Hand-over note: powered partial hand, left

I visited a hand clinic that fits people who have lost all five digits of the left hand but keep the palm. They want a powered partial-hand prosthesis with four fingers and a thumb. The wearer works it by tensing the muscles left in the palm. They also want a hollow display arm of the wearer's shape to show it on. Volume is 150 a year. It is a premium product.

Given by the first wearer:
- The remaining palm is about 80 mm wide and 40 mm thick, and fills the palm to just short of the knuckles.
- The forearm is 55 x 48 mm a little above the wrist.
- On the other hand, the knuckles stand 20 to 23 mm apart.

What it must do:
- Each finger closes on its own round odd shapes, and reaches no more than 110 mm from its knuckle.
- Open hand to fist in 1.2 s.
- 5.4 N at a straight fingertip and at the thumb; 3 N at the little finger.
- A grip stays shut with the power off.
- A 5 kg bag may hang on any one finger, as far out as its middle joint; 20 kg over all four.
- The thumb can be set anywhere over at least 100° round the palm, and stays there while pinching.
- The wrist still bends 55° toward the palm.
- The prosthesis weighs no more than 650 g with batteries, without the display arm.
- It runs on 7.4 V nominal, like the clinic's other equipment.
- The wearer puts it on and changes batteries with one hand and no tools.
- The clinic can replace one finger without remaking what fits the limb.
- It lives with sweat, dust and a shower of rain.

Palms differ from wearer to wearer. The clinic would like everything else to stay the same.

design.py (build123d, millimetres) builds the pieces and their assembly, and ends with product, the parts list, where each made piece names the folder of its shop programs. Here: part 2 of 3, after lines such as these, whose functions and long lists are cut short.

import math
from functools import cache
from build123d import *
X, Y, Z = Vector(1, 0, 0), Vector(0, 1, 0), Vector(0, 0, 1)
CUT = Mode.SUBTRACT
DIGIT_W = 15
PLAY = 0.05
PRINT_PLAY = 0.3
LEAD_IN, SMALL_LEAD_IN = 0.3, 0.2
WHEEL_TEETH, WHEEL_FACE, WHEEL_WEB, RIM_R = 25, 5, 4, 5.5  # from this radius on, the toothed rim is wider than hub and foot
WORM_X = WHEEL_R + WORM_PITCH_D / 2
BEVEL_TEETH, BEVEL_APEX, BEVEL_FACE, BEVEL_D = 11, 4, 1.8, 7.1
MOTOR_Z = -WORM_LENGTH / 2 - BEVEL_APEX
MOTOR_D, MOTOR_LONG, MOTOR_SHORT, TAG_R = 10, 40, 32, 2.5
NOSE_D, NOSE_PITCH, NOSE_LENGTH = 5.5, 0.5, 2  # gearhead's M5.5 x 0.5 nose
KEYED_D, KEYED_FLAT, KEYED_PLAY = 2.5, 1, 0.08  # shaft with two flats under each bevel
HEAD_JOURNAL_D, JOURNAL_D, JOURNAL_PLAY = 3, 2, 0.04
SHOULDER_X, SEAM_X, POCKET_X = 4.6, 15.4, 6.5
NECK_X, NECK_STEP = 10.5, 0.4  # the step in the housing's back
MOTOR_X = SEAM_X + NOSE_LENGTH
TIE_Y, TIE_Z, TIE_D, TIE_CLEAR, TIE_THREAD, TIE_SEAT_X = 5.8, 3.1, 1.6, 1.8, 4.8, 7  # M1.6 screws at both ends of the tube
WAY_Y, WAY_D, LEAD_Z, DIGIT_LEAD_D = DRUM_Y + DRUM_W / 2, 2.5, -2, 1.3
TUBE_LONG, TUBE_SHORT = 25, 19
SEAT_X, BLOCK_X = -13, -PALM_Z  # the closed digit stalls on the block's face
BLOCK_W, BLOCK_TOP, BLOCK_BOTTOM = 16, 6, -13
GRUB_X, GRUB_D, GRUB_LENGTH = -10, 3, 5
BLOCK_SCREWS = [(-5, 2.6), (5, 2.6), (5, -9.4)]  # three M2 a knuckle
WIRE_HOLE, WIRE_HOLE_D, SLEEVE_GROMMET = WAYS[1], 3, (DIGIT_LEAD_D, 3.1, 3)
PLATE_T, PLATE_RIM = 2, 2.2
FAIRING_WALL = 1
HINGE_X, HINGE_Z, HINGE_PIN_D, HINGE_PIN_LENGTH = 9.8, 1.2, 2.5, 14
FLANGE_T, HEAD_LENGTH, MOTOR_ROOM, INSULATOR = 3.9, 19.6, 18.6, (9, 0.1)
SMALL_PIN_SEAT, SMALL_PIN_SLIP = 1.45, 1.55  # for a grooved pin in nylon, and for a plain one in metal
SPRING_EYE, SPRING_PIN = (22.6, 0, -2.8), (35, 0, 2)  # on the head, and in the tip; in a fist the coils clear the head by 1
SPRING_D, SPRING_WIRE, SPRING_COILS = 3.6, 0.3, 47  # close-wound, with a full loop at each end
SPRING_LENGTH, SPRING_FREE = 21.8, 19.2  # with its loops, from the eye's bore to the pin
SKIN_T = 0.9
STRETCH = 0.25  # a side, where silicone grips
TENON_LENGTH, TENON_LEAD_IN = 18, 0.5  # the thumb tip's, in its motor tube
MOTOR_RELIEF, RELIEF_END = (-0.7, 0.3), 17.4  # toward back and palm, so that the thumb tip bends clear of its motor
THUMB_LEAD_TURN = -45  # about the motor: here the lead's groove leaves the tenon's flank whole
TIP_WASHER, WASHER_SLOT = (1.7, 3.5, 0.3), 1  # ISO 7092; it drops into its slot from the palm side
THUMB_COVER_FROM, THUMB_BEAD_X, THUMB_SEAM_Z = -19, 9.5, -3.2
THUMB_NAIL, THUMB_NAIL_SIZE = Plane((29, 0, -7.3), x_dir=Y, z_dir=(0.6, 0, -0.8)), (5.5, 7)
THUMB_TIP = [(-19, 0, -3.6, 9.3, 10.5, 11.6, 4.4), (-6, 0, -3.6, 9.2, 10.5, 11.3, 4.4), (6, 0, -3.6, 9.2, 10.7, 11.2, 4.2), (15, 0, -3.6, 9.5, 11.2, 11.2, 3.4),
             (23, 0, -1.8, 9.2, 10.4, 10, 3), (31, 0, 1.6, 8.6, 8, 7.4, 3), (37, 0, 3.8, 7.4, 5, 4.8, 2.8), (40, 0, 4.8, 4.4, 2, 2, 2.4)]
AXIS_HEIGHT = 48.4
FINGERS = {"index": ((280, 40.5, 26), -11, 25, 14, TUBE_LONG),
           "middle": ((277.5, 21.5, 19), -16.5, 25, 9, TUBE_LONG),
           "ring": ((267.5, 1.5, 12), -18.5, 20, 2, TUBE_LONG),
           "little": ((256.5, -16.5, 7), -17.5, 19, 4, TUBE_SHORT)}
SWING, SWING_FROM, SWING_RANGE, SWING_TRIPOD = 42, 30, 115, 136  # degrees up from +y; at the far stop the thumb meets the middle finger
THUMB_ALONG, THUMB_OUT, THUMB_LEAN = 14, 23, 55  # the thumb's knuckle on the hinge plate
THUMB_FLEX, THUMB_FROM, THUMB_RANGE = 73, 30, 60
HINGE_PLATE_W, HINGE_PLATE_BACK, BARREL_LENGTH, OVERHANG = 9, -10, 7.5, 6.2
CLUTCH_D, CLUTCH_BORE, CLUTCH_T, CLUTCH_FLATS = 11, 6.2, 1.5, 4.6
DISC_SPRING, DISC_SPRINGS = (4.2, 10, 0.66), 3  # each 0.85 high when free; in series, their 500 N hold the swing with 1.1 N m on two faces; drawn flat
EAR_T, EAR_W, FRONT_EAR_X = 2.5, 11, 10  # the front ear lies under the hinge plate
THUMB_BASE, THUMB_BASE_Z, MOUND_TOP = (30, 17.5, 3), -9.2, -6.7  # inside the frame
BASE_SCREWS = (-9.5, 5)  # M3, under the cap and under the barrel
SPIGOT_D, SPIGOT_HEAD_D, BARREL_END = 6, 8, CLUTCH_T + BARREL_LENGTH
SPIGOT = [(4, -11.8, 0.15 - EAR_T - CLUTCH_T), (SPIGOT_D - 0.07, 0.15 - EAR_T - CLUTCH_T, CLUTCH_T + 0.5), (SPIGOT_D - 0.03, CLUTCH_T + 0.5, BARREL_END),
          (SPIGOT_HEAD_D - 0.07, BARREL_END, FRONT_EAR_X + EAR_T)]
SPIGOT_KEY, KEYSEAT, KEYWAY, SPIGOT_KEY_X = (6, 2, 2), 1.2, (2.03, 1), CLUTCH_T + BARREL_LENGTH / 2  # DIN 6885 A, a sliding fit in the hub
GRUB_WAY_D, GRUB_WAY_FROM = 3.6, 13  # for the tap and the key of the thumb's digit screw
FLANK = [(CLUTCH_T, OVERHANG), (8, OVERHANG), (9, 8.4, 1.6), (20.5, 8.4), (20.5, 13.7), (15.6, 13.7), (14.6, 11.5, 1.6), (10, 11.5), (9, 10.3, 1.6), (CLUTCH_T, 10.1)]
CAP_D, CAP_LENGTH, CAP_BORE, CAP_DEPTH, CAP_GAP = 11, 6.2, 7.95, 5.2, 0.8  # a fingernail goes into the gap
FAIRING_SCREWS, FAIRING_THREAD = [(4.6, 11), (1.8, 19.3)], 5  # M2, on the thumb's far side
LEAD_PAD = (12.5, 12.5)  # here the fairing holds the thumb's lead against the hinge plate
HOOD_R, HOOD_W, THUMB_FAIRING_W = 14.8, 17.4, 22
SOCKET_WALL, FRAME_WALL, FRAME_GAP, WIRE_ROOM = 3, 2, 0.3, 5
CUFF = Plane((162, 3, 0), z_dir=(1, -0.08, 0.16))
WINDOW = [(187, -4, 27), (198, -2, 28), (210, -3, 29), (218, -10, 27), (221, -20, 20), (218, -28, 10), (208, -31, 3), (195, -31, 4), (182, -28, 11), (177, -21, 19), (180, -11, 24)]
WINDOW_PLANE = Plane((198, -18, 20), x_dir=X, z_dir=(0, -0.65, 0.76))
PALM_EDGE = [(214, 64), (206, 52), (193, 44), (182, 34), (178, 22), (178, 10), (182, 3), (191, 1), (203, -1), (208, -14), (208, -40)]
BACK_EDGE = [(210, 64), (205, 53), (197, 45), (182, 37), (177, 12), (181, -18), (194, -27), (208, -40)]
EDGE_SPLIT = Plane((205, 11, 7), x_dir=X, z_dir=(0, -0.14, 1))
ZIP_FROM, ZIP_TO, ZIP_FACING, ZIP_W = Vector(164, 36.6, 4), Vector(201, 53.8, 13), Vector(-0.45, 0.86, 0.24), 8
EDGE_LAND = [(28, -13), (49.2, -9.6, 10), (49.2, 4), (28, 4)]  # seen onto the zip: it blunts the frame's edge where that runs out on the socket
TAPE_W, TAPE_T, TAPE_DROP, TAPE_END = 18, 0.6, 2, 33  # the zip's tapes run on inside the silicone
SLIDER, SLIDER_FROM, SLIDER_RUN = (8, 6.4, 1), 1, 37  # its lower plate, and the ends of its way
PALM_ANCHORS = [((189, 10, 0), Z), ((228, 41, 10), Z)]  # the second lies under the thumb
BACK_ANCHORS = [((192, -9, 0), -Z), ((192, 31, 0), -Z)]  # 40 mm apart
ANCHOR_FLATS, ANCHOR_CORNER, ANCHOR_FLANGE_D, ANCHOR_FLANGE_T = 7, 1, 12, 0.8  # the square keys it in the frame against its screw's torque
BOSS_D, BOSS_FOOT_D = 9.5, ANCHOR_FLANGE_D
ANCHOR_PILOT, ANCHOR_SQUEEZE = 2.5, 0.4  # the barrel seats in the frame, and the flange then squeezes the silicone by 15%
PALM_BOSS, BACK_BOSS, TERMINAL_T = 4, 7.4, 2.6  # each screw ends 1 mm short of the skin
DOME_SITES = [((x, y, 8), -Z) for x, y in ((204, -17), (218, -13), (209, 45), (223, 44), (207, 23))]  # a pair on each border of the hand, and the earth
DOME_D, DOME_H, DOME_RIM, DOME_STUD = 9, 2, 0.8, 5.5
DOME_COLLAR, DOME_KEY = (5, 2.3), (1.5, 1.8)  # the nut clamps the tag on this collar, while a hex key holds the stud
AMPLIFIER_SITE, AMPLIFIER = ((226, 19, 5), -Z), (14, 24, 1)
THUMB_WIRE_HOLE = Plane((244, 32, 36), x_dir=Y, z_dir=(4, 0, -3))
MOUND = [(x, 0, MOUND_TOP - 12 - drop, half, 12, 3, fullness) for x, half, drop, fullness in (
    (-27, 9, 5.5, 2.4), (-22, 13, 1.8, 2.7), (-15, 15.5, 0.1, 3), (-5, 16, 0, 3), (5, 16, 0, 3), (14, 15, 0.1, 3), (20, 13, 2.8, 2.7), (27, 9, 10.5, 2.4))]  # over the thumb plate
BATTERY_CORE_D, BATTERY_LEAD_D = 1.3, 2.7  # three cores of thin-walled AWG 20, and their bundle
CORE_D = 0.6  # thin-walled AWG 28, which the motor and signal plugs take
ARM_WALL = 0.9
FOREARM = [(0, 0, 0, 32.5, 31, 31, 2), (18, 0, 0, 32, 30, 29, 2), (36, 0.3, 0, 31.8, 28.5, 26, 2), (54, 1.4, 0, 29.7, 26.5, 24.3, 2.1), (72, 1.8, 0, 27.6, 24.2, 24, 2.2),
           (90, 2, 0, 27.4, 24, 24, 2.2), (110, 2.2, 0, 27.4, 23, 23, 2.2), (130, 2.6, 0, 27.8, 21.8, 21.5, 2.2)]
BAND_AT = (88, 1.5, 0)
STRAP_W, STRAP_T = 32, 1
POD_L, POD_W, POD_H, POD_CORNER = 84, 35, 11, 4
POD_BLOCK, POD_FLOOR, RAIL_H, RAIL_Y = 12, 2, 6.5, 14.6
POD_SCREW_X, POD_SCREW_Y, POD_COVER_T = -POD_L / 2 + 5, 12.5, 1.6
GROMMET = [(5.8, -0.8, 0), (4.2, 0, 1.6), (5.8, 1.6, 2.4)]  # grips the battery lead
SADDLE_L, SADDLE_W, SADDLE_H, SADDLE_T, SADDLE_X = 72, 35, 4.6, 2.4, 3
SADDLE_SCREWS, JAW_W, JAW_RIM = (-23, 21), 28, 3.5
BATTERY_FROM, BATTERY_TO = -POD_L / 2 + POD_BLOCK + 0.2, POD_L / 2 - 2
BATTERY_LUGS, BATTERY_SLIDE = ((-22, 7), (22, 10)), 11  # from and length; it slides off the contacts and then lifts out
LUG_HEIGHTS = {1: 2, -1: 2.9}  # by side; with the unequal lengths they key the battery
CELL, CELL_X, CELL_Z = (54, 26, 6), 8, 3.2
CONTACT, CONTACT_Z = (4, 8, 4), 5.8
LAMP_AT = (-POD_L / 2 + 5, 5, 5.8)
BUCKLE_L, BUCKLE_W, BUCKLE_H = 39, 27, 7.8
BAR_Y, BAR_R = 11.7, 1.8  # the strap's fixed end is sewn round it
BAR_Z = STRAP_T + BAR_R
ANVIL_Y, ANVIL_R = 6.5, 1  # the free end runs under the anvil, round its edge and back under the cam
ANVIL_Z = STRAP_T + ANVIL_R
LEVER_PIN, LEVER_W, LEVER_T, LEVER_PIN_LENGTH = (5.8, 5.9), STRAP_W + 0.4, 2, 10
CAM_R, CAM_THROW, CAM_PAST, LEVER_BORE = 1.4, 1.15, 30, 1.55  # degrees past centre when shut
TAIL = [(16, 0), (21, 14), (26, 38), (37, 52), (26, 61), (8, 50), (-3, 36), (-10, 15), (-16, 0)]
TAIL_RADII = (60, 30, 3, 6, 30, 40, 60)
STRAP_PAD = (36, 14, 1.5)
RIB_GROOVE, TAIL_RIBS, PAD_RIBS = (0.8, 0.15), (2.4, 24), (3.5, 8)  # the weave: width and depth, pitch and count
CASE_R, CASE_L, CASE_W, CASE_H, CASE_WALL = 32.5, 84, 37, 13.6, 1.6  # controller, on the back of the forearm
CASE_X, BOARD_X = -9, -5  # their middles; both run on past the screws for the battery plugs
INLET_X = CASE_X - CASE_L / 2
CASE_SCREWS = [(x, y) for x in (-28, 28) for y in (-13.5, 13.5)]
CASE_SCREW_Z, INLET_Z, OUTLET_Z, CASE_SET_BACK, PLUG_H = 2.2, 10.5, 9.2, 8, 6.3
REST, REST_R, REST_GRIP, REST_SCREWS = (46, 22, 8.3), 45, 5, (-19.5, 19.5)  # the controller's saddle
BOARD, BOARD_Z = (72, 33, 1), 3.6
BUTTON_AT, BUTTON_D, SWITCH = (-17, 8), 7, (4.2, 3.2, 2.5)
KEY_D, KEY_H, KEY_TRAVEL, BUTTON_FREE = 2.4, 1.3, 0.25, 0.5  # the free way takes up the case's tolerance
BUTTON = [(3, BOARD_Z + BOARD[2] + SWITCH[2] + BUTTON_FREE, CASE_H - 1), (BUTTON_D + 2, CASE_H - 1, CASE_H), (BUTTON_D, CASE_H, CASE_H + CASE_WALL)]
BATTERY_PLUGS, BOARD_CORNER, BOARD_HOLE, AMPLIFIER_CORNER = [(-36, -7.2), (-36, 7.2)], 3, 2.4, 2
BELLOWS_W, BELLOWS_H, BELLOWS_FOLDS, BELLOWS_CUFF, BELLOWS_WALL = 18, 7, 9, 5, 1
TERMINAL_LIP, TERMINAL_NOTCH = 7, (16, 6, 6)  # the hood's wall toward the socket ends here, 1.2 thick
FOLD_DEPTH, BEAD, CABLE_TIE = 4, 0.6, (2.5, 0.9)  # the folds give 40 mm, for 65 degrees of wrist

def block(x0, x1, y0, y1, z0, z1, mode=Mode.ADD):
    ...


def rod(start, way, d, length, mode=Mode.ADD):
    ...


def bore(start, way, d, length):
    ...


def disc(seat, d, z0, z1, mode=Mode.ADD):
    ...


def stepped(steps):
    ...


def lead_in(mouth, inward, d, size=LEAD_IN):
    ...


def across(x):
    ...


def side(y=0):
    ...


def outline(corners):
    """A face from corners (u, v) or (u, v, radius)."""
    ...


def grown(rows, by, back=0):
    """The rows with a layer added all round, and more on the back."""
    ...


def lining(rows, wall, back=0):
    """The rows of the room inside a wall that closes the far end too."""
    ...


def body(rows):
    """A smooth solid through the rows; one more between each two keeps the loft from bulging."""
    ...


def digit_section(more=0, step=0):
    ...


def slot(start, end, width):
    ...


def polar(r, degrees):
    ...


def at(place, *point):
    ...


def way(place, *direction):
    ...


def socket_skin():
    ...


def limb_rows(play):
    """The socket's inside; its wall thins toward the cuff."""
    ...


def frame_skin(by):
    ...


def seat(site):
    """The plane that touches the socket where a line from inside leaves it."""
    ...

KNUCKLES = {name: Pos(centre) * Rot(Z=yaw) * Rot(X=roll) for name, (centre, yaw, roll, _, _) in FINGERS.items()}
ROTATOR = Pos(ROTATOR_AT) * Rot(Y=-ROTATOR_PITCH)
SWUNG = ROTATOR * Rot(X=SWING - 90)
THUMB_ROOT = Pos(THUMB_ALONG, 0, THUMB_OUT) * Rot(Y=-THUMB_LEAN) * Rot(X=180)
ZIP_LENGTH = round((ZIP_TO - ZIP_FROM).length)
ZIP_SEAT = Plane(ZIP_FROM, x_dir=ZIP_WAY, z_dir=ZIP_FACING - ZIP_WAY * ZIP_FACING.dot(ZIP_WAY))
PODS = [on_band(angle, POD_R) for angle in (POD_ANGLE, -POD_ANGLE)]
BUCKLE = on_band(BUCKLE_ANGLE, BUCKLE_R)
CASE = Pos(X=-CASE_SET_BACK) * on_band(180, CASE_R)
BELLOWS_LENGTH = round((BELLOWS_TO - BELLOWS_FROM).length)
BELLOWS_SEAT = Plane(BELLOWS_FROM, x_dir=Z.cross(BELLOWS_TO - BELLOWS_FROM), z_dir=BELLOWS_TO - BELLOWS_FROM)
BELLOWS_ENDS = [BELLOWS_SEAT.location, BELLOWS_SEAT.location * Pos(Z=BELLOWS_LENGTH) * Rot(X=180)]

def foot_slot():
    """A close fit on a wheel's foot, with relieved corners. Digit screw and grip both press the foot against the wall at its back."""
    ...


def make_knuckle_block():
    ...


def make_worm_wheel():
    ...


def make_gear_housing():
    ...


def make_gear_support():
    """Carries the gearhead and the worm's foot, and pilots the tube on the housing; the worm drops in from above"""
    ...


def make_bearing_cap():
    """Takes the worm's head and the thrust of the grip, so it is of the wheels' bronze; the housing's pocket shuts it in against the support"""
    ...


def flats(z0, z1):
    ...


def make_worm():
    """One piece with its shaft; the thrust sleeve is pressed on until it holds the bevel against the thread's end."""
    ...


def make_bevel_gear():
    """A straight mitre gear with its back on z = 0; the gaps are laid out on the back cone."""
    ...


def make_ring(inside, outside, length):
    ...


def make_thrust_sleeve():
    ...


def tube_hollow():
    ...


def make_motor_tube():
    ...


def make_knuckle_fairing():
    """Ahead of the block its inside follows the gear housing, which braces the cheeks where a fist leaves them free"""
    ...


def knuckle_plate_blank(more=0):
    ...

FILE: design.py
def wire_notch():
    return slot(WIRE_HOLE, (-BLOCK_W, WIRE_HOLE[1]), WIRE_HOLE_D + 0.5)


def make_knuckle_plate():
    with BuildPart() as part:
        with BuildSketch(across(SEAT_X - FRAME_WALL)):
            add(knuckle_plate_blank())
            with Locations(*BLOCK_SCREWS):
                Circle(1, mode=CUT)
            add(wire_notch(), mode=CUT)
        extrude(amount=-PLATE_T)
    return part.part


# ---- Thumb

def thumb_core():
    with BuildPart() as core:
        add(body(lining(THUMB_TIP, SKIN_T + 0.1)))
        split(bisect_by=across(0))
    return core.part


def make_thumb_tip():
    """Its tenon straddles the motor and bears in the tube, which takes a push on the nail off the screws"""
    half, relief = (TIP_WASHER[1] + PRINT_PLAY) / 2, slot(*[(0, MOTOR_Z + z) for z in MOTOR_RELIEF], MOTOR_D + PRINT_PLAY)
    with BuildPart() as part:
        with BuildSketch(across(0)):
            add(tube_hollow())
            offset(amount=-PRINT_PLAY / 2, kind=Kind.INTERSECTION)
        extrude(amount=-TENON_LENGTH)
        chamfer(part.edges().group_by(Axis.X)[0], TENON_LEAD_IN)
        add(thumb_core())
        extrude(across(-TENON_LENGTH) * relief, TENON_LENGTH + RELIEF_END, mode=CUT)
        bore((0, 0, MOTOR_Z), X, MOTOR_D, MOTOR_ROOM)
        with Locations(Pos(Z=MOTOR_Z) * Rot(X=THUMB_LEAD_TURN)):
            block(-TENON_LENGTH, MOTOR_ROOM, -6.5, -4, -0.9, 0.9, CUT)  # groove for the motor's lead
        for sign in (1, -1):  # a way for each screw and its key, and a slot for its washer
            bore((0, sign * TIE_Y, TIE_Z), X, TIE_CLEAR, FLANGE_T)
            block(FLANGE_T, 45, sign * (TIE_Y - 1.7), sign * DIGIT_W, TIE_Z - 1.7, TIE_Z + 1.7, CUT)
            block(FLANGE_T, FLANGE_T + WASHER_SLOT, sign * (TIE_Y - half), sign * DIGIT_W, TIE_Z - half, DIGIT_W, CUT)
    return part.part


def make_thumb_cover():
    with BuildPart() as raised:  # a bead round it, a seam along each side, and the nail
        disc(across(THUMB_BEAD_X), 40, -0.6, 0.6)
        block(THUMB_COVER_FROM + 1, THUMB_BEAD_X, -DIGIT_W, DIGIT_W, THUMB_SEAM_Z - 0.3, THUMB_SEAM_Z + 0.3)
        with BuildSketch(THUMB_NAIL):
            Ellipse(*THUMB_NAIL_SIZE)
        extrude(amount=3, both=True)
    with BuildPart() as part:
        add(body(grown(THUMB_TIP, 0.35)))
        add(raised.part, mode=Mode.INTERSECT)
        add(body(THUMB_TIP))
        add(thumb_core(), mode=CUT)
        extrude(across(THUMB_COVER_FROM) * digit_section(-STRETCH), -THUMB_COVER_FROM, mode=CUT)
    return part.part


def make_hinge_plate():
    """Drawn about the thumb's knuckle; its outline is laid out along the swing axis."""
    swing, half, end = THUMB_ROOT.inverse(), HINGE_PLATE_W / 2, BARREL_END
    steps = [(CLUTCH_T, -half), (end, -half), (end, OVERHANG, 1.6), (15.5, OVERHANG), (17, 9, 1.6), (25, 9), (25, 28), (-0.8, 28), (-0.8, 13), (CLUTCH_T, 9.5, 3)]
    with BuildPart() as part:
        extrude(swing * side().location * outline(steps), half, both=True)
        extrude(swing * side().location * (outline(steps) & outline(FLANK)), THUMB_FAIRING_W / 2, dir=Y)
        block(BLOCK_X, 20, -THUMB_FAIRING_W, THUMB_FAIRING_W, -30, 30, CUT)
        block(-30, 20, -half, half, -30, HINGE_PLATE_BACK, CUT)
        extrude(across(SEAT_X) * foot_slot(), BLOCK_X - SEAT_X, mode=CUT)
        bore((GRUB_X, 0, BLOCK_TOP), -Z, GRUB_D, GRUB_LENGTH)
        bore((GRUB_X, 0, BLOCK_TOP), Z, GRUB_WAY_D, GRUB_WAY_FROM - BLOCK_TOP)
        bore(at(swing, 0, 0, 0), way(swing, *X), SPIGOT_D, end)
        lead_in(at(swing, end, 0, 0), way(swing, *-X), SPIGOT_D)
        with Locations(swing):
            block(0, end, -KEYWAY[0] / 2, KEYWAY[0] / 2, 0, SPIGOT_D / 2 + KEYWAY[1], CUT)
        for x, z in FAIRING_SCREWS:
            bore(at(swing, x, half, z), way(swing, *-Y), 2, FAIRING_THREAD)
    return part.part


def key_outline():
    length, width, _ = SPIGOT_KEY
    return slot(((width - length) / 2, 0), ((length - width) / 2, 0), width)


def make_spigot():
    """Slides out with its key once the nut is off, which frees the clutch plate."""
    with BuildPart() as part:
        stepped(SPIGOT)
        chamfer(part.edges().sort_by(Axis.Z)[0], 0.5)
        for sign in (1, -1):
            block(sign * CLUTCH_FLATS / 2, sign * SPIGOT_D, -SPIGOT_D, SPIGOT_D, SPIGOT[1][1], 0.2 - EAR_T, CUT)
        extrude(Plane((KEYSEAT - SPIGOT_D / 2, 0, SPIGOT_KEY_X), x_dir=Z, z_dir=-X) * key_outline(), SPIGOT_KEY[2], mode=CUT)
    return part.part


def make_clutch_plate():
    return make_ring(CLUTCH_BORE, CLUTCH_D, CLUTCH_T)


def make_pressure_plate():
    """Keyed to the spigot, so that springs and nut turn with it and rub on nothing."""
    with BuildPart() as part:
        disc(Plane.XY, CLUTCH_D, 0, CLUTCH_T)
        with BuildSketch():
            Circle(CLUTCH_BORE / 2)
            Rectangle(CLUTCH_FLATS + 0.15, CLUTCH_D, mode=Mode.INTERSECT)
        extrude(amount=CLUTCH_T, mode=CUT)
    return part.part


def make_rotator_cap():
    with BuildPart() as part:
        disc(Plane.XY, CAP_D, 0, CAP_LENGTH)
        chamfer(part.edges().sort_by(Axis.Z)[-1], 0.8)
        disc(Plane.XY, CAP_BORE, 0, CAP_DEPTH, CUT)  # a push fit on the M4 nut's corners
    return part.part


def rear_ear():
    with BuildSketch() as ear:
        Circle(EAR_W / 2)
        Rectangle(EAR_W, -THUMB_BASE_Z, align=(Align.CENTER, Align.MAX))
    return ear.sketch


def front_ear():
    """The hinge plate's sides meet its shoulders at the ends of the swing."""
    with BuildSketch() as ear:
        with Locations((0, THUMB_BASE_Z)):
            Rectangle(THUMB_BASE[1], 2 * EAR_W, align=(Align.CENTER, Align.MIN))
        for angle, sign in ((SWING_FROM, 1), (SWING_FROM + SWING_RANGE, -1)):
            with Locations(Rot(Z=angle) * Pos(EAR_W, sign * (EAR_W - HINGE_PLATE_W / 2))):
                Rectangle(2 * EAR_W, 2 * EAR_W, mode=CUT)
        Circle(EAR_W / 2)
        fillet([v for v in ear.vertices() if v.Y < -1 and abs(v.X) < EAR_W / 2], 1.3)
    return ear.sketch


def thumb_base(more=0):
    with BuildSketch(Plane.XY.offset(THUMB_BASE_Z)) as base:
        RectangleRounded(THUMB_BASE[0] + 2 * more, THUMB_BASE[1] + 2 * more, 2)
    return base.sketch


def make_thumb_plate():
    """A fork for the spigot. Its base lies inside the frame, bonded and screwed, and only the ears stand out."""
    with BuildPart() as part:
        extrude(thumb_base(), -THUMB_BASE[2])
        extrude(across(0) * rear_ear(), -EAR_T)
        extrude(across(FRONT_EAR_X) * front_ear(), EAR_T)
        bore((0, 0, 0), -X, SPIGOT_D, EAR_T)
        bore((FRONT_EAR_X, 0, 0), X, SPIGOT_HEAD_D, EAR_T)
        lead_in((FRONT_EAR_X + EAR_T, 0, 0), -X, SPIGOT_HEAD_D)
        for x in BASE_SCREWS:
            bore((x, 0, THUMB_BASE_Z), -Z, 3, THUMB_BASE[2])
    return part.part


def make_thumb_hood():
    """Turns with the thumb, and runs into the fairing as it opens."""
    half = HOOD_W / 2
    with BuildPart() as part:
        rod((0, -half, 0), Y, 2 * HOOD_R, HOOD_W)
        fillet(part.edges().filter_by(GeomType.CIRCLE), 5)
        with BuildPart(mode=CUT) as room:
            rod((0, -DIGIT_W / 2 - 0.1, 0), Y, 2 * HOOD_R - 2.6, DIGIT_W + 0.2)
            fillet(room.edges().filter_by(GeomType.CIRCLE), 3.7)
        with BuildSketch(side()):
            add(outline([(7, -1), (2, 3), (-7, 1), (-8.5, -3.3), (-20, -7.8), (-20, -20), (5.6, -20)]))
        extrude(amount=half, both=True, mode=Mode.INTERSECT)
        extrude(across(SHOULDER_X) * digit_section(PLAY, NECK_STEP), 10, mode=CUT)
    return part.part


def make_thumb_fairing():
    """Laid out along the swing axis."""
    half, wall = THUMB_FAIRING_W / 2, 2
    with BuildPart() as part:
        for less, mode in ((0, Mode.ADD), (wall, CUT)):
            r = HOOD_R + 0.4 + wall - less
            with BuildPart(mode=mode) as shell:
                with BuildSketch(side()):
                    rear, top = THUMB_ALONG - r - 1, THUMB_OUT + r
                    add(outline([(rear + 9, -10), (50, -10), (50, top), (rear, top, r), (rear, 13, 14 - less)]))
                extrude(amount=half - less, both=True)
                fillet([e for e in shell.edges() if abs(e.center().Y) > 1 and e.center().X < 49 and e.center().Z > -9], 5.6 - less)
        block(3, 7.5, -HINGE_PLATE_W / 2 - PRINT_PLAY, 0.6 - half, 12, 15.5)
        with BuildSketch(side(HINGE_PLATE_W / 2)):  # a web ties the rear wall to the screws
            add(outline([(-2.6, 19), (-2.3, 13.5), *FAIRING_SCREWS]))
        extrude(amount=-1.4)
        with BuildSketch(Plane.XY.offset(LEAD_PAD[1])):  # a foot on the plate, and a ramp that rides onto the lead
            with Locations((LEAD_PAD[0], HINGE_PLATE_W / 2)):
                add(outline([(-3.5, 0), (-1, 0), (-1, DIGIT_LEAD_D - 0.1), (1.5, DIGIT_LEAD_D - 0.1), (3, 2.2), (3, 5), (-3.5, 5)]))
        extrude(amount=2, both=True)
        for x, z in FAIRING_SCREWS:
            rod((x, HINGE_PLATE_W / 2, z), Y, 5, half - HINGE_PLATE_W / 2 - 0.6)
            with Locations(Plane((x, half, z), z_dir=Y)):
                CounterSinkHole(1.15, 2.25, half - HINGE_PLATE_W / 2, 90)
        with BuildSketch(side()):
            add(outline([(-10, 9.2), (11, 7.4), (11, 9.2), (19, 9.2), (19, 14), (20.5, 14), (21.5, THUMB_OUT + 4, 3), (5, THUMB_OUT + 7, 8), (-10, THUMB_OUT + 22)]))
        extrude(amount=half, both=True, mode=Mode.INTERSECT)
        with BuildSketch(side()):  # the near cheek steps back from the hinge plate
            add(outline([(-10, 9.2), (3, 10.6), (8.5, 10.6), (8.5, 11.8), (14, 11.8), (14, 14), (22, 14), (22, 0), (-10, 0)]))
        extrude(amount=half, mode=CUT)
    return part.part


def make_return_spring():
    return make_ring(SPRING_D - 2 * SPRING_WIRE, SPRING_D, SPRING_LENGTH)


# ---- Socket and frame

def beside_edge(edge):
    """All that lies on the wrist's side of a trim line."""
    with BuildPart() as region:
        with BuildSketch():
            with BuildLine():
                Spline(edge)
                Polyline(edge[-1], (edge[-1][0], -70), (120, -70), (120, 90), (edge[0][0], 90), edge[0])
            make_face()
        extrude(amount=70, both=True)
    return region.part


def window(size):
    with BuildSketch(WINDOW_PLANE) as opening:
        with BuildLine():
            Spline([tuple(WINDOW_PLANE.to_local_coords(Vector(p)) * size)[:2] for p in WINDOW], periodic=True)
        make_face()
    return opening.sketch


def zip_land(more):
    with BuildSketch(ZIP_SEAT) as land:
        with Locations((ZIP_LENGTH / 2 - 3, 0)):
            SlotOverall(ZIP_LENGTH + 8 + 2 * more, ZIP_W + 2 + 2 * more)
    return land.sketch


def zip_tape():
    with BuildPart() as tape:
        with BuildSketch():
            with Locations((ZIP_LENGTH / 2, 0)):
                RectangleRounded(ZIP_LENGTH, ZIP_W, 3)
        extrude(amount=TAPE_T)
        under = [(-TAPE_W / 2, -TAPE_DROP), (-ZIP_W / 2, 0), (ZIP_W / 2, 0), (TAPE_W / 2, -TAPE_DROP)]
        extrude(across(3) * outline(under + [(y, z + TAPE_T) for y, z in under[::-1]]), TAPE_END - 3)
    return tape.part


def zip_welt():
    """The ridge that buries the tapes."""
    section = outline([(-13.5, -8), (-10.5, -1.7, 5), (-4.6, 1.3, 4), (4.6, 1.3, 4), (10.5, -1.7, 5), (13.5, -8)])
    with BuildPart() as welt:
        loft([across(x) * Pos(Y=-drop) * section for x, drop in ((-7, 0), (TAPE_END, 0), (ZIP_LENGTH, 3.6))], ruled=True)
        block(-7, ZIP_LENGTH, -ZIP_W / 2, ZIP_W / 2, 0, 3, CUT)
    return ZIP_SEAT.location * welt.part


def slider_way():
    """The channel for the slider's lower plate; the lips under it keep the skin out of the zip."""
    with BuildSketch(ZIP_SEAT) as channel:
        RectangleRounded(2 * SLIDER_RUN, SLIDER[1] + 1, 1.5)
    return channel.sketch


def anchor_square(more=0):
    with BuildSketch() as square:
        RectangleRounded(ANCHOR_FLATS + 2 * more, ANCHOR_FLATS + 2 * more, ANCHOR_CORNER + more)
    return square.sketch


def make_socket():
    with BuildPart() as part:
        add(socket_skin())
        extrude(zip_land(0), -5)
        extrude(zip_land(0), 3, mode=CUT)
        add(zip_welt())
        add(ZIP_SEAT.location * zip_tape(), mode=CUT)
        add(body(limb_rows(0)), mode=CUT)
        split(bisect_by=CUFF)
        extrude(window(1), 14, both=True, mode=CUT)
        with BuildSketch(ZIP_SEAT):
            SlotOverall(2 * SLIDER_RUN - 1, 1.5)
        extrude(amount=9, both=True, mode=CUT)
        extrude(slider_way(), -SLIDER[2] - 0.2, mode=CUT)
        for site in PALM_ANCHORS + BACK_ANCHORS:
            extrude(seat(site).offset(1) * anchor_square(), -7, mode=CUT)
            disc(seat(site), ANCHOR_FLANGE_D, -6, ANCHOR_FLANGE_T - SOCKET_WALL - ANCHOR_SQUEEZE, CUT)
        for site in DOME_SITES:
            disc(seat(site), DOME_COLLAR[0], -6, 1, CUT)
            disc(seat(site), DOME_D + 0.4, -6, -SOCKET_WALL + 0.3, CUT)
        with BuildSketch(seat(AMPLIFIER_SITE).offset(0.2)):  # bed for the amplifier
            with Locations((1.2, 0)):
                RectangleRounded(AMPLIFIER[0] - 4.4, AMPLIFIER[1] - 6, 2)
        extrude(amount=-2.2)
    return part.part


def make_frame():
    half = BLOCK_W / 2 + FAIRING_WALL + 0.5
    beyond = lambda knuckle, x, y0, y1: knuckle * Solid.make_box(50, y1 - y0, 80, Plane((x, y0, -40)))
    spans = {"index": (-half, 30), "middle": (-half - 4, half + 5), "ring": (-half - 3, half + 2), "little": (-30, half + 1.2)}
    with BuildPart() as room:
        add(frame_skin(0))
        for name, (y0, y1) in spans.items():
            add(beyond(KNUCKLES[name], SEAT_X - PLATE_T - FRAME_WALL, y0 - FRAME_WALL, y1 + FRAME_WALL), mode=CUT)
    with BuildPart() as part:
        add(frame_skin(FRAME_WALL))
        add(ROTATOR * body(MOUND))
        for knuckle in KNUCKLES.values():
            loft([knuckle * across(SEAT_X + x).location * Pos(X=y) * knuckle_plate_blank(more) for x, y, more in ((1, 0, 1.8), (-7, 0, 1.8), (-32, -6, -1))], ruled=True)
        add(room.part, mode=CUT)
        for edge, keep in ((PALM_EDGE, Keep.TOP), (BACK_EDGE, Keep.BOTTOM)):
            add(beside_edge(edge).split(EDGE_SPLIT, keep), mode=CUT)
        add(extrude(ZIP_SEAT * outline(EDGE_LAND), -6, mode=Mode.PRIVATE).solid().split(EDGE_SPLIT, Keep.TOP), mode=CUT)
        extrude(window(1.04), 14, both=True, mode=CUT)
        disc(THUMB_WIRE_HOLE, WIRE_HOLE_D, -5, 10, CUT)
        extrude(zip_land(0.6), 6, both=True, mode=CUT)
        for name, knuckle in KNUCKLES.items():
            add(beyond(knuckle, SEAT_X, *spans[name]), mode=CUT)
            extrude(knuckle * across(SEAT_X - FRAME_WALL).location * knuckle_plate_blank(0.2), -2 * PLATE_T - 0.4, mode=CUT)
            bore(at(knuckle, SEAT_X, *WIRE_HOLE), way(knuckle, -1, 0, 0), WIRE_HOLE_D + 0.5, 9)
            for y, z in BLOCK_SCREWS:
                bore(at(knuckle, SEAT_X, y, z), way(knuckle, -1, 0, 0), 2.4, FRAME_WALL)
        for sites, height in ((PALM_ANCHORS, PALM_BOSS), (BACK_ANCHORS, BACK_BOSS)):
            for site in sites:
                disc(seat(site), BOSS_FOOT_D, 0, ANCHOR_PILOT)
                add(Solid.make_cone(BOSS_FOOT_D / 2, BOSS_D / 2, height - ANCHOR_PILOT, seat(site).offset(ANCHOR_PILOT)))
                disc(seat(site), 4.5, -1, height + 1, CUT)
                extrude(seat(site).offset(-1) * anchor_square(PRINT_PLAY / 2), ANCHOR_PILOT + 1, mode=CUT)
                disc(seat(site), 8.4, height, height + 6, CUT)
        extrude(ROTATOR * thumb_base(0.2), -10, mode=CUT)
        with Locations(ROTATOR):  # the thumb plate's ears and screws
            for x, width in ((-EAR_T, EAR_W), (FRONT_EAR_X, THUMB_BASE[1])):
                block(x - 0.15, x + EAR_T + 0.15, -width / 2 - 0.15, width / 2 + 0.15, THUMB_BASE_Z, 0, CUT)
        for x in BASE_SCREWS:
            above, down = at(ROTATOR, x, 0, MOUND_TOP + 1), way(ROTATOR, 0, 0, -1)
            bore(above, down, 3.4, 5)
            lead_in(above, down, 3.4, 2.66)  # countersunk
    return part.part


def make_display_arm():
    """The hollow form that the prosthesis is shown on."""
    rows = [(*r, 0, 0) for r in FOREARM] + limb_rows(0.1)
    with BuildPart() as part:
        add(body(rows))
        add(body([(-1, *r[1:]) if r[0] == 0 else r for r in lining(rows[:-1], ARM_WALL)]), mode=CUT)
        for site in DOME_SITES:
            disc(seat(site), DOME_D + 1, -8, 0, CUT)
        for site in PALM_ANCHORS + BACK_ANCHORS:
            disc(seat(site), ANCHOR_FLANGE_D + 1, -8, 0, CUT)
    return part.part


def make_anchor():
    with BuildPart() as part:
        extrude(Pos(Z=-SOCKET_WALL) * anchor_square(), SOCKET_WALL + ANCHOR_PILOT)
        chamfer(part.edges().group_by(Axis.Z)[-1], LEAD_IN)
        disc(Plane.XY, ANCHOR_FLANGE_D, -SOCKET_WALL, ANCHOR_FLANGE_T - SOCKET_WALL)
        disc(Plane.XY, 4, -SOCKET_WALL, ANCHOR_PILOT, CUT)  # M4
    return part.part

def make_electrode_dome():
    (collar, height), (key, depth) = DOME_COLLAR, DOME_KEY
    with BuildPart() as part:
        with BuildSketch(side()):
            with BuildLine():
                Polyline((DOME_D / 2, -DOME_RIM), (DOME_D / 2, 0), (collar / 2, 0), (collar / 2, height),
                         (1.5, height), (1.5, DOME_STUD - 0.35), (1.15, DOME_STUD), (0, DOME_STUD), (0, -DOME_H))  # M3 stud
                TangentArc((0, -DOME_H), (DOME_D / 2, -DOME_RIM), tangent=(1, 0))
            make_face()
        revolve(axis=Axis.Z)
        with BuildSketch(Plane.XY.offset(DOME_STUD)):
            RegularPolygon(key / 2 + 0.02, 6, major_radius=False)
        extrude(amount=-depth, mode=CUT)
    return part.part


def bellows_section(z, more):
    with BuildSketch(Plane.XY.offset(z)) as section:
        SlotOverall(BELLOWS_W + 2 * more, BELLOWS_H + 2 * more)
    return section.sketch.face()


def bellows_body(more):
    step = (BELLOWS_LENGTH - 2 * BELLOWS_CUFF) / (2 * BELLOWS_FOLDS)
    stations = [(0, 0), *[(BELLOWS_CUFF + k * step, FOLD_DEPTH * (k % 2)) for k in range(2 * BELLOWS_FOLDS + 1)], (BELLOWS_LENGTH, 0)]
    return Solid.make_loft([bellows_section(z, more + fold).outer_wire() for z, fold in stations], ruled=True)


def make_bellows():
    with BuildPart() as part:
        add(bellows_body(BELLOWS_WALL))
        add(bellows_body(-STRETCH), mode=CUT)
    return part.part


def bellows_spigot():
    """From z = 0; a cable tie holds the cuff behind its bead."""
    stations = ((0, 0), (BELLOWS_CUFF, 0), (BELLOWS_CUFF + BEAD, BEAD), (BELLOWS_CUFF + 3 * BEAD, 0))
    return Solid.make_loft([bellows_section(*station).outer_wire() for station in stations], ruled=True)


def make_cable_tie():
    width, thick = CABLE_TIE
    with BuildPart() as part:
        extrude(bellows_section(1, BELLOWS_WALL - STRETCH + thick), width)
        block(BELLOWS_W / 2, BELLOWS_W / 2 + 4.4, -2, 2, 0.4, width + 1.6)
        extrude(bellows_section(0, BELLOWS_WALL - STRETCH), BELLOWS_CUFF, mode=CUT)
    return part.part


def make_potting():
    """Poured round the cores in each spigot, it takes their pull off the plugs."""
    with BuildPart() as part:
        extrude(bellows_section(1, -1.1), BELLOWS_CUFF)
        block(-CORE_D, CORE_D, -3.5 * CORE_D, 3.5 * CORE_D, 0, 2 * BELLOWS_CUFF, CUT)
    return part.part


def make_terminal():
    """A yoke under the two back screws, with a hood that leads the wires from the bellows under the frame."""
    mouth, (left, right) = BELLOWS_SEAT.location, [site[0] for site in BACK_ANCHORS]
    with BuildPart() as part:
        add(frame_skin(FRAME_WALL + 2.2))
        with BuildSketch():
            with Locations((left[0], (left[1] + right[1]) / 2)):
                SlotOverall(right[1] - left[1] + 18, 15, rotation=90)
        extrude(amount=-50, mode=Mode.INTERSECT)
        loft([mouth * Pos(Y=drop) * bellows_section(BELLOWS_LENGTH + z, more) for z, drop, more in ((0, 0, 1.4), (11, -1.6, 2.8), (26, -1.4, 1))])
        add(BELLOWS_ENDS[1] * bellows_spigot())
        add(frame_skin(FRAME_WALL + 0.2).split(across(min(BACK_EDGE)[0] - 0.4)), mode=CUT)
        extrude(mouth * bellows_section(BELLOWS_LENGTH - 2 * BELLOWS_CUFF, -1.1), 2 * BELLOWS_CUFF + 12, mode=CUT)
        loft([mouth * Pos(Y=rise) * bellows_section(BELLOWS_LENGTH + z, -1.2) for z, rise in ((2, 0), (13, 3))], mode=CUT)  # and on under the frame's edge
        with Locations(BELLOWS_SEAT.offset(BELLOWS_LENGTH + TERMINAL_LIP)):  # the notch that they leave by
            Box(*TERMINAL_NOTCH, align=(Align.CENTER, Align.MIN, Align.MIN), mode=CUT)
        for site in BACK_ANCHORS:
            disc(seat(site), 12, BACK_BOSS, BACK_BOSS + TERMINAL_T)
            disc(seat(site), 10, 0, BACK_BOSS, CUT)
            disc(seat(site), 4.5, 0, 15, CUT)
            disc(seat(site), 9, BACK_BOSS + TERMINAL_T, 15, CUT)
    return part.part


# ---- Forearm band

def contact_window(x):
    half, sill = (CONTACT[1] + PRINT_PLAY) / 2, CONTACT_Z - CONTACT[2] / 2
    block(x, x + CONTACT[0], -half, half, sill, sill + CONTACT[2] + PRINT_PLAY, CUT)


def make_battery_dock():
    face = -POD_L / 2 + POD_BLOCK
    with BuildPart() as part:
        with BuildSketch():
            RectangleRounded(POD_L, POD_W, POD_CORNER)
        extrude(amount=POD_H)
        fillet(part.edges().group_by(Axis.Z)[-1], 2.5)
        chamfer(part.edges().group_by(Axis.Z)[0], 0.8)
        block(face, POD_L, -POD_W, POD_W, RAIL_H, POD_H, CUT)
        block(face, POD_L, -RAIL_Y, RAIL_Y, POD_FLOOR, POD_H, CUT)
        for sign, height in LUG_HEIGHTS.items():  # grooves for the battery's lugs
            block(face, POD_L, 0, sign * (RAIL_Y + 1.2), POD_FLOOR, POD_FLOOR + height, CUT)
        for x, length in BATTERY_LUGS:
            block(x + BATTERY_SLIDE - 0.6, x + BATTERY_SLIDE + length + 0.6, -RAIL_Y - 1.2, RAIL_Y + 1.2, POD_FLOOR, POD_H, CUT)
        for sign in (1, -1):  # the catch is a tongue of the floor
            block(POD_L / 2 - 16, POD_L, sign * 5, sign * 6, 0, POD_FLOOR, CUT)
        with BuildSketch(side()):
            add(outline([(BATTERY_TO + 0.1, 0.8), (POD_L / 2 + 2, 0.8), (POD_L / 2 + 2, POD_FLOOR), (BATTERY_TO + 0.8, POD_FLOOR + 0.8), (BATTERY_TO + 0.1, POD_FLOOR + 0.8)]))
        extrude(amount=5, both=True)
        block(0.2 - STRAP_W / 2, STRAP_W / 2 - 0.2, -JAW_W / 2, JAW_W / 2, SADDLE_T - SADDLE_H + 0.6 * STRAP_T, 0)  # its rim clamps the strap on the saddle
        block(JAW_RIM - STRAP_W / 2, STRAP_W / 2 - JAW_RIM, JAW_RIM - JAW_W / 2, JAW_W / 2 - JAW_RIM, -SADDLE_H, 0, CUT)
        extrude(pod_cover_outline(0.2), POD_COVER_T, mode=CUT)
        block(-POD_L / 2 + 2, face - CONTACT[0], -8, 8, 0, LAMP_AT[2] + 1, CUT)  # wiring room
        contact_window(face - CONTACT[0])
        bore(LAMP_AT, Z, 3 + PRINT_PLAY, POD_H)
        for y in (POD_SCREW_Y, -POD_SCREW_Y):
            bore((POD_SCREW_X, y, 0), Z, 1.75, 7.5)
        for x in SADDLE_SCREWS:
            with Locations((x, 0, POD_FLOOR)):
                CounterSinkHole(1.15, 2.25, counter_sink_angle=90)
    return part.part


def pod_cover_outline(more=0):
    x0, x1, half = -POD_L / 2 + 1.8 - more, -POD_L / 2 + 8.6 + more, POD_W / 2 - 2 + more
    return outline([(x0, -half, 2.5), (x1, -half, 1), (x1, half, 1), (x0, half, 2.5)])


def make_dock_cover():
    with BuildPart() as part:
        with BuildSketch():
            add(pod_cover_outline())
            with Locations((POD_SCREW_X, POD_SCREW_Y), (POD_SCREW_X, -POD_SCREW_Y)):
                Circle(1.25, mode=CUT)
            with Locations((POD_SCREW_X, 0)):
                Circle(GROMMET[1][0] / 2, mode=CUT)
        extrude(amount=POD_COVER_T)
    return part.part


def make_saddle():
    """Lies on the arm; the strap runs between it and the dock."""
    with BuildPart() as part:
        with BuildSketch(Plane.XY.offset(-SADDLE_H)):
            with Locations((SADDLE_X, 0)):
                RectangleRounded(SADDLE_L, SADDLE_W, 3)
        extrude(amount=SADDLE_H)
        chamfer(part.edges().group_by(Axis.Z)[-1], 2)
        fillet(part.edges().group_by(Axis.Z)[0], 0.8)
        block(-STRAP_W / 2 - PLAY, STRAP_W / 2 + PLAY, -SADDLE_W, SADDLE_W, SADDLE_T - SADDLE_H, 0, CUT)
        for x0, x1 in ((SADDLE_X - SADDLE_L / 2 + 3.5, -STRAP_W / 2 - 2.5), (STRAP_W / 2 + 2.5, SADDLE_X + SADDLE_L / 2 - 3.5)):
            block(x0, x1, 3.5 - SADDLE_W / 2, SADDLE_W / 2 - 3.5, 1.4 - SADDLE_H, 0, CUT)
        block(SADDLE_SCREWS[1], POD_L, -6, 6, SADDLE_T - SADDLE_H, 0, CUT)  # room for the catch to bend
        for x in SADDLE_SCREWS:
            rod((x, 0, 0), -Z, 6.5, SADDLE_H - 1)
            bore((x, 0, 0), -Z, 3, 3.6)
    return part.part


def battery_outline(more=0):
    half = POD_W / 2 + more
    return outline([(BATTERY_FROM - more, -half, 0.5), (BATTERY_TO + more, -half, POD_CORNER + more), (BATTERY_TO + more, half, POD_CORNER + more), (BATTERY_FROM - more, half, 0.5)])


def make_battery_case():
    ledge = POD_H - 1.4
    with BuildPart() as part:
        extrude(Pos(Z=RAIL_H + PRINT_PLAY) * battery_outline(), POD_H - RAIL_H - PRINT_PLAY - 0.4)
        chamfer([e for e in part.edges().group_by(Axis.Z)[-1]], 0.4)
        block(BATTERY_FROM, BATTERY_TO, PRINT_PLAY - RAIL_Y, RAIL_Y - PRINT_PLAY, POD_FLOOR, RAIL_H + PRINT_PLAY)
        for x, length in BATTERY_LUGS:
            for sign, height in LUG_HEIGHTS.items():
                block(x, x + length, 0, sign * (RAIL_Y + 0.9), POD_FLOOR, POD_FLOOR + height - PRINT_PLAY)
        block(BATTERY_FROM + CONTACT[0], BATTERY_TO - 2.5, -CELL[1] / 2 - 0.3, CELL[1] / 2 + 0.3, CELL_Z, POD_H, CUT)
        extrude(Pos(Z=ledge) * battery_outline(-1.4), 2, mode=CUT)
        contact_window(BATTERY_FROM)
        for sign in (1, -1):  # finger grooves
            block(BATTERY_FROM + 8, BATTERY_TO - 7, sign * (POD_W / 2 - 0.9), sign * POD_W, RAIL_H, RAIL_H + 1.5, CUT)
    return part.part


def make_battery_lid():
    with BuildPart() as part:
        extrude(Pos(Z=POD_H - 1.4) * battery_outline(-1.6), 1.4)
        chamfer(part.edges().group_by(Axis.Z)[-1], 0.4)
    return part.part


def make_buckle():
    inner = LEVER_W / 2 + PRINT_PLAY
    with BuildPart() as part:
        with BuildSketch():
            RectangleRounded(BUCKLE_L, BUCKLE_W, 2.5)
        extrude(amount=BUCKLE_H)
        fillet(part.edges().group_by(Axis.Z)[-1], 1)
        block(-inner, inner, -BUCKLE_W, LEVER_PIN[0] + 2.35, 0, BUCKLE_H, CUT)
        block(-inner, inner, 0, BUCKLE_W, 0, 2 * BAR_Z + 0.4, CUT)
        with BuildSketch(across(0)):
            with Locations((BAR_Y, BAR_Z)):
                Circle(BAR_R)
            with Locations(((ANVIL_Y - BAR_Y) / 2, ANVIL_Z)):
                SlotCenterToCenter(ANVIL_Y + BAR_Y, 2 * ANVIL_R)
        extrude(amount=inner, both=True)
        bore((-BUCKLE_L / 2, *LEVER_PIN), X, SMALL_PIN_SEAT, BUCKLE_L)
    return part.part


def make_buckle_lever():
    """Its cam passes centre and squeezes the strap on the anvil; a pull on the strap draws it further shut, onto its lip."""
    y, z = LEVER_PIN
    with BuildPart() as part:
        with BuildSketch(across(0)):
            front, under, lip = -BUCKLE_W / 2, BUCKLE_H - LEVER_T, 2 * ANVIL_Z
            add(outline([(front, lip), (front + 2.4, lip), (front + 2.4, under), (y, under), (y, BUCKLE_H), (front, BUCKLE_H, 1)]))
            with Locations(LEVER_PIN):
                Circle(BUCKLE_H - z)
                with Locations(polar(CAM_THROW, CAM_PAST - 90)):
                    Circle(CAM_R)
                Circle(LEVER_BORE / 2, mode=CUT)
        extrude(amount=LEVER_W / 2, both=True)
        dimple = []
        for depth, length, width in ((-0.1, 11, 5), (0.5, 8.5, 3.6), (0.9, 3.5, 1.4)):
            with BuildSketch(Plane.XY.offset(BUCKLE_H - depth), mode=Mode.PRIVATE) as oval:
                with Locations((0, -4)):
                    Ellipse(length, width)
            dimple.append(oval.sketch)
        loft(dimple, mode=CUT)
    return part.part


def strap_turns():
    """Centre (y, z) and radius of the strap's middle at each turn, from the sewn end to the tail; a positive radius turns toward the arm."""
    turn = lambda place, y, z, r: (Vector(at(place, 0, y, z)[1:]), r)
    bar, easy, slot = -BAR_R - STRAP_T / 2, 2 + STRAP_T / 2, SADDLE_T - SADDLE_H - 2
    edges = lambda pod: [turn(pod, y, slot, easy) for y in (-SADDLE_W / 2, SADDLE_W / 2)]
    crown = [(Vector(-3.4, 1.8), 23 + STRAP_T / 2), (Vector(4.8, 3.7), 20.5 + STRAP_T / 2)]  # over the arm
    return [turn(BUCKLE, BAR_Y, BAR_Z, bar), *edges(PODS[0]), *edges(PODS[1]), *crown, turn(BUCKLE, ANVIL_Y, ANVIL_Z, -ANVIL_R - STRAP_T / 2)]


@cache
def strap_runs():
    """The straight runs (start, end) between the turns, with the sewn flap and the root of the tail."""
    turns, runs = strap_turns(), []
    left = lambda heading: Vector(-heading.Y, heading.X)
    for (a, ra), (b, rb) in zip(turns, turns[1:]):
        heading = (b - a).normalized().rotate(Axis.Z, math.degrees(math.asin((rb - ra) / (b - a).length)))
        runs.append((a + left(heading) * ra, b + left(heading) * rb))
    out = Vector(way(BUCKLE, 0, -1, 0)[1:])
    flap = out.rotate(Axis.Z, -32)
    first, last = turns[0][0] + left(flap) * turns[0][1], turns[-1][0] + left(out) * turns[-1][1]
    return [(first - flap * 9, first), *runs, (last, last + out * (ANVIL_Y + BUCKLE_W / 2 + 1))]


def tail_plane():
    start, end = strap_runs()[-1]
    heading = Vector(0, *tuple(end - start)[:2])
    return Plane((0, end.X, end.Y), x_dir=X, z_dir=X.cross(heading))


def tail_outline():
    return outline([TAIL[0], *[(u, v, r) for (u, v), r in zip(TAIL[1:-1], TAIL_RADII)], TAIL[-1]])


def pad_plane():
    """On the strap's run from the near pod up to the crown."""
    start, end = (Vector(0, p.X, p.Y) for p in strap_runs()[-4])
    return Plane(end - (end - start).normalized() * STRAP_PAD[1] / 2, x_dir=X, z_dir=X.cross(end - start)).offset(STRAP_T / 2)


def make_strap_pad():
    with BuildPart() as part:
        with BuildSketch():
            RectangleRounded(*STRAP_PAD[:2], 2)
        extrude(amount=STRAP_PAD[2])
        with BuildSketch(Plane.XY.offset(STRAP_PAD[2])):  # the seam
            RectangleRounded(STRAP_W - 1, STRAP_PAD[1] - 3, 1.5)
            RectangleRounded(STRAP_W - 2, STRAP_PAD[1] - 4, 1, mode=CUT)
            with GridLocations(PAD_RIBS[0], 0, PAD_RIBS[1], 1):
                Rectangle(RIB_GROOVE[0], STRAP_PAD[1] - 3.5)
        extrude(amount=-0.25, mode=CUT)
    return part.part


def make_strap():
    runs = strap_runs()
    with BuildPart() as part:
        with BuildSketch(across(0)):
            with BuildLine():
                ends = []
                for sign in (1, -1):
                    shifted = [[p + (b - a).normalized().rotate(Axis.Z, 90) * sign * STRAP_T / 2 for p in (a, b)] for a, b in runs]
                    for a, b in shifted:
                        Line(a, b)
                    for (a, b), (c, _) in zip(shifted, shifted[1:]):
                        TangentArc(b, c, tangent=b - a)
                    ends.append((shifted[0][0], shifted[-1][1]))
                for a, b in zip(*ends):
                    Line(a, b)
            make_face()
        extrude(amount=STRAP_W / 2, both=True)
        extrude(tail_plane() * tail_outline(), STRAP_T / 2, both=True)
        with BuildSketch(tail_plane().offset(-STRAP_T / 2)):
            with Locations(*[(0, TAIL_RIBS[0] * (k + 1)) for k in range(TAIL_RIBS[1])]):
                Rectangle(3 * STRAP_W, RIB_GROOVE[0])
        extrude(amount=RIB_GROOVE[1], both=True, mode=CUT)
    return part.part


def case_outline(z, less=0):
    with BuildSketch(Plane.XY.offset(z)) as rim:
        with Locations((CASE_X, 0)):
            RectangleRounded(CASE_L - 2 * less, CASE_W - 2 * less, 5 - less)
    return rim.sketch


def make_controller_case():
    """z points away from the arm; its floor lies on the strap."""
    mouth = (Pos(BAND_AT) * CASE).inverse() * BELLOWS_SEAT.location
    with BuildPart() as part:
        extrude(case_outline(0), CASE_H)
        fillet(part.edges().group_by(Axis.Z)[0], 1.5)
        extrude(mouth * bellows_section(-5, 0), 5)
        add(mouth * bellows_spigot())
        extrude(case_outline(CASE_WALL, CASE_WALL), CASE_H, mode=CUT)
        extrude(mouth * bellows_section(-7, -1.1), 2 * BELLOWS_CUFF + 7, mode=CUT)
        split(bisect_by=Plane.XY.offset(CASE_H), keep=Keep.BOTTOM)
        for x in REST_SCREWS:
            rod((CASE_SET_BACK + x, 0, 1), Z, 6.5, 2)
            bore((CASE_SET_BACK + x, 0, 0), Z, 3, 3)
        for x, y in CASE_SCREWS:
            rod((x, y, 1), Z, 6.8, BOARD_Z - 1)
            bore((x, y, 0), Z, 2.5, BOARD_Z)
            bore((x, y, 0), Z, 4.6, CASE_SCREW_Z)
        for _, y in BATTERY_PLUGS:  # open to the lid, so that a lead lifts out with its plug
            bore((INLET_X, y, INLET_Z), X, GROMMET[1][0], CASE_WALL)
            block(INLET_X, INLET_X + CASE_WALL, y - 1.7, y + 1.7, INLET_Z, CASE_H, CUT)
    return part.part


def make_controller_saddle():
    """Lies on the back of the arm, and clamps the strap against the controller's floor."""
    length, width, height = REST
    with BuildPart() as part:
        with BuildSketch():
            RectangleRounded(length, width, 4)
        extrude(amount=-height - 1)
        bore((-length / 2, 0, -height - REST_R), X, 2 * REST_R, length)
        block(-STRAP_W / 2 - PLAY, STRAP_W / 2 + PLAY, -width, width, -0.6 * STRAP_T, 0, CUT)
        with BuildSketch():
            with GridLocations(STRAP_W / 2, 0, 2, 1):
                RectangleRounded(STRAP_W / 2 - 2, width - 5, 2)
        extrude(amount=1.5 - height, mode=CUT)
        for x in REST_SCREWS:
            bore((x, 0, 0), -Z, 2.3, REST_GRIP)
            bore((x, 0, -REST_GRIP), -Z, 4.4, height)
    return part.part


def make_controller_lid():
    top = BOARD_Z + BOARD[2]
    with BuildPart() as part:
        extrude(case_outline(CASE_H), CASE_WALL)
        fillet(part.edges().group_by(Axis.Z)[-1], 1.2)
        for x, y in CASE_SCREWS[:2]:  # ribs stiffen the end over the battery plugs
            block(INLET_X + 2 * CASE_WALL, x, y - 0.6, y + 0.6, CASE_H - 3, CASE_H)
        for x, y in CASE_SCREWS:
            rod((x, y, top), Z, 5, CASE_H - top)
            bore((x, y, top), Z, 1.75, 5.5)
        bore((*BUTTON_AT, CASE_H), Z, BUTTON_D + 2 * PRINT_PLAY, CASE_WALL)
    return part.part


def make_power_button():
    """Clear, so that the indicator beside the switch shines through."""
    with BuildPart() as part:
        stepped(BUTTON)
    return part.part


def make_controller_board():
    with BuildPart() as part:
        with BuildSketch():
            with Locations((BOARD_X, 0)):
                RectangleRounded(*BOARD[:2], BOARD_CORNER)
            with Locations(*CASE_SCREWS):
                Circle(BOARD_HOLE / 2, mode=CUT)
        extrude(amount=BOARD[2])
    return part.part


def make_amplifier_board():
    with BuildPart() as part:
        with BuildSketch():
            RectangleRounded(*AMPLIFIER[:2], AMPLIFIER_CORNER)
        extrude(amount=AMPLIFIER[2])
    return part.part


# ---- Bought parts

def make_screw(d, length, head_d, head_h, key, crown=0.0):
    with BuildPart() as part:
        disc(Plane.XY, head_d, 0, head_h)
        fillet(part.edges().sort_by(Axis.Z)[-1], crown or 0.1 * d)
        disc(Plane.XY, d, -length, 0)
        with BuildSketch(Plane.XY.offset(head_h)):
            RegularPolygon(key / 2, 6, major_radius=False)
        extrude(amount=-0.55 * head_h, mode=CUT)
    return part.part


def make_sunk_screw(d, length, head_d, key):
    with BuildPart() as part:
        Cone(d / 2, head_d / 2, (head_d - d) / 2, align=(Align.CENTER, Align.CENTER, Align.MAX))
        disc(Plane.XY, d, -length, 0)
        with BuildSketch():
            RegularPolygon(key / 2, 6, major_radius=False)
        extrude(amount=-0.4 * d, mode=CUT)
    return part.part


def make_grub_screw():
    with BuildPart() as part:
        disc(Plane.XY, GRUB_D, -GRUB_LENGTH, 0)
        chamfer(part.edges().sort_by(Axis.Z)[0], 0.35)
        with BuildSketch():
            RegularPolygon(0.75, 6, major_radius=False)
        extrude(amount=-2, mode=CUT)
    return part.part


def make_insert():
    with BuildPart() as part:
        disc(Plane.XY, 3, -3, 0)
        Hole(1)
    return part.part


def make_spigot_key():
    with BuildPart() as part:
        extrude(key_outline(), SPIGOT_KEY[2])
    return part.part


def make_pin(d, length):
    with BuildPart() as part:
        disc(Plane.XY, d, 0, length)
        chamfer(part.edges().filter_by(GeomType.CIRCLE), d / 10)
    return part.part


def make_nut(d, flats, height, collar=0.0):
    with BuildPart() as part:
        with BuildSketch():
            RegularPolygon(flats / 2, 6, major_radius=False)
        extrude(amount=height)
        if collar:
            disc(Plane.XY, flats - 0.4, height, height + collar)
        disc(Plane.XY, d, 0, height + collar, CUT)
    return part.part


def make_gearmotor(length):
    """Face on z = 0, shaft toward +z."""
    with BuildPart() as part:
        disc(Plane.XY, MOTOR_D, -length, 0)
        disc(Plane.XY, NOSE_D, 0, NOSE_LENGTH)
        disc(Plane.XY, KEYED_D + 0.02, -3, NOSE_LENGTH, CUT)
        for x in (TAG_R, -TAG_R):  # solder tags
            block(x - 0.15, x + 0.15, -0.6, 0.6, -length - 1.2, -length)
    return part.part


def make_gearmotor_shaft():
    shoulder = MOTOR_X - WORM_X - BEVEL_APEX
    with BuildPart() as part:
        disc(Plane.XY, KEYED_D - JOURNAL_PLAY, -3, shoulder + BEVEL_FACE)
        flats(shoulder, shoulder + BEVEL_FACE)
    return part.part


def make_insulator():
    """Keeps the motor's tags off the joint head."""
    with BuildPart() as part:
        disc(Plane.XY, INSULATOR[0], 0, INSULATOR[1])
    return part.part


def make_slab(length, width, height):
    with BuildPart() as part:
        block(-length / 2, length / 2, -width / 2, width / 2, 0, height)
    return part.part


def make_wall_grommet():
    with BuildPart() as part:
        stepped(GROMMET)
        Hole(BATTERY_LEAD_D / 2)
    return part.part


def make_switch():
    with BuildPart() as part:
        add(make_slab(*SWITCH[:2], SWITCH[2] - 0.7))
        disc(Plane.XY, KEY_D + PLAY, SWITCH[2] - KEY_H - KEY_TRAVEL, SWITCH[2], CUT)
    return part.part


def make_lamp():
    with BuildPart() as part:
        disc(Plane.XY, 3, 0, 5.15)
        fillet(part.edges().sort_by(Axis.Z)[-1], 1.4)
        disc(Plane.XY, 3.8, 0, 1)
        for y in (1.25, -1.25):
            rod((y, 0, 0), -Z, 0.5, 4)
    return part.part


def make_zip():
    with BuildPart() as part:
        add(zip_tape())
        for k in range(10, ZIP_LENGTH - 3):
            block(k, k + 0.8, -2 + k % 2, 1 + k % 2, TAPE_T, 1.6)
        block(SLIDER_FROM, SLIDER_FROM + SLIDER[0], -SLIDER[1] / 2, SLIDER[1] / 2, -SLIDER[2], 3)  # slider
        extrude(Pos(Z=3) * slot((7.5, 0), (32.5, 0), 9), 1.6)  # a limp cord loop for a finger of the other hand
        extrude(Pos(Z=3) * slot((7.5, 0), (32.5, 0), 5.8), 1.6, mode=CUT)
        block(2, 5.6, -1, 1, 3, 5.2)  # the slider's bridge holds it
    return part.part


if __name__ == "__main__":
    hand = Pos(Z=AXIS_HEIGHT)
    band, rotator, swung = hand * Pos(BAND_AT), hand * ROTATOR, hand * SWUNG
    pods, buckle, case = [band * pod for pod in PODS], band * BUCKLE, band * CASE
    spigot = swung * Rot(Y=90)
    nut_side = spigot * Pos(Z=-EAR_T) * Rot(X=180)
    nut_seat, under_case = nut_side * Pos(Z=CLUTCH_T + DISC_SPRINGS * DISC_SPRING[2]), case * Pos(X=CASE_SET_BACK)

    digits = [*FINGERS, "thumb"]
    flexed = [f[3] for f in FINGERS.values()] + [THUMB_FLEX]
    tubes = [f[4] for f in FINGERS.values()] + [TUBE_LONG]
    roots = [hand * knuckle for knuckle in KNUCKLES.values()] + [swung * THUMB_ROOT]
    bases = [root * Rot(Y=-flex) for root, flex in zip(roots, flexed)]
    heads = [base * Pos(X=SEAM_X + tube) for base, tube in zip(bases, tubes)]
    tips = [head * Pos(HINGE_X, 0, HINGE_Z) * Rot(Y=-flex) for head, flex in zip(heads[:4], flexed)]
    worms = [base * Pos(X=WORM_X) * Rot(Z=WHEEL_TEETH * flex) for base, flex in zip(bases, flexed)]
    motors = [base * Pos(MOTOR_X, 0, MOTOR_Z) * Rot(Y=-90) for base in bases]
    shafts = [motor * Rot(Z=WHEEL_TEETH * flex + 180 / BEVEL_TEETH) for motor, flex in zip(motors, flexed)]
    long_ones = [k for k, tube in enumerate(tubes) if tube == TUBE_LONG]
    spring_ends = [(Vector(at(head, *SPRING_EYE)), Vector(at(tip, *SPRING_PIN))) for head, tip in zip(heads, tips)]
    anchors = [hand * seat(site).location for site in PALM_ANCHORS + BACK_ANCHORS]
    domes = [hand * seat(site).location for site in DOME_SITES]
    amplifier = hand * seat(AMPLIFIER_SITE).location * Pos(Z=0.2)
    bellows = hand * BELLOWS_SEAT.location
    along_y, to_tip, to_wrist, over = Rot(X=-90), Rot(Y=90), Rot(Y=-90), Rot(X=180)
    inlets = [root * Pos(BLOCK_X - LEAD_IN, *WIRE_HOLE) * to_wrist for root in roots[:4]] + [hand * THUMB_WIRE_HOLE.location]
    plugs = [inlet * Pos(Z=SLEEVE_GROMMET[2] + 0.2) for inlet in inlets]
    pod_face = -POD_L / 2 + POD_BLOCK

    knuckle_plate, knuckle_block, knuckle_fairing = make_knuckle_plate(), make_knuckle_block(), make_knuckle_fairing()
    worm_wheel, worm, bearing_cap, bevel_gear = make_worm_wheel(), make_worm(), make_bearing_cap(), make_bevel_gear()
    gear_housing, gear_support, tube, thrust_sleeve = make_gear_housing(), make_gear_support(), make_motor_tube(), make_thrust_sleeve()
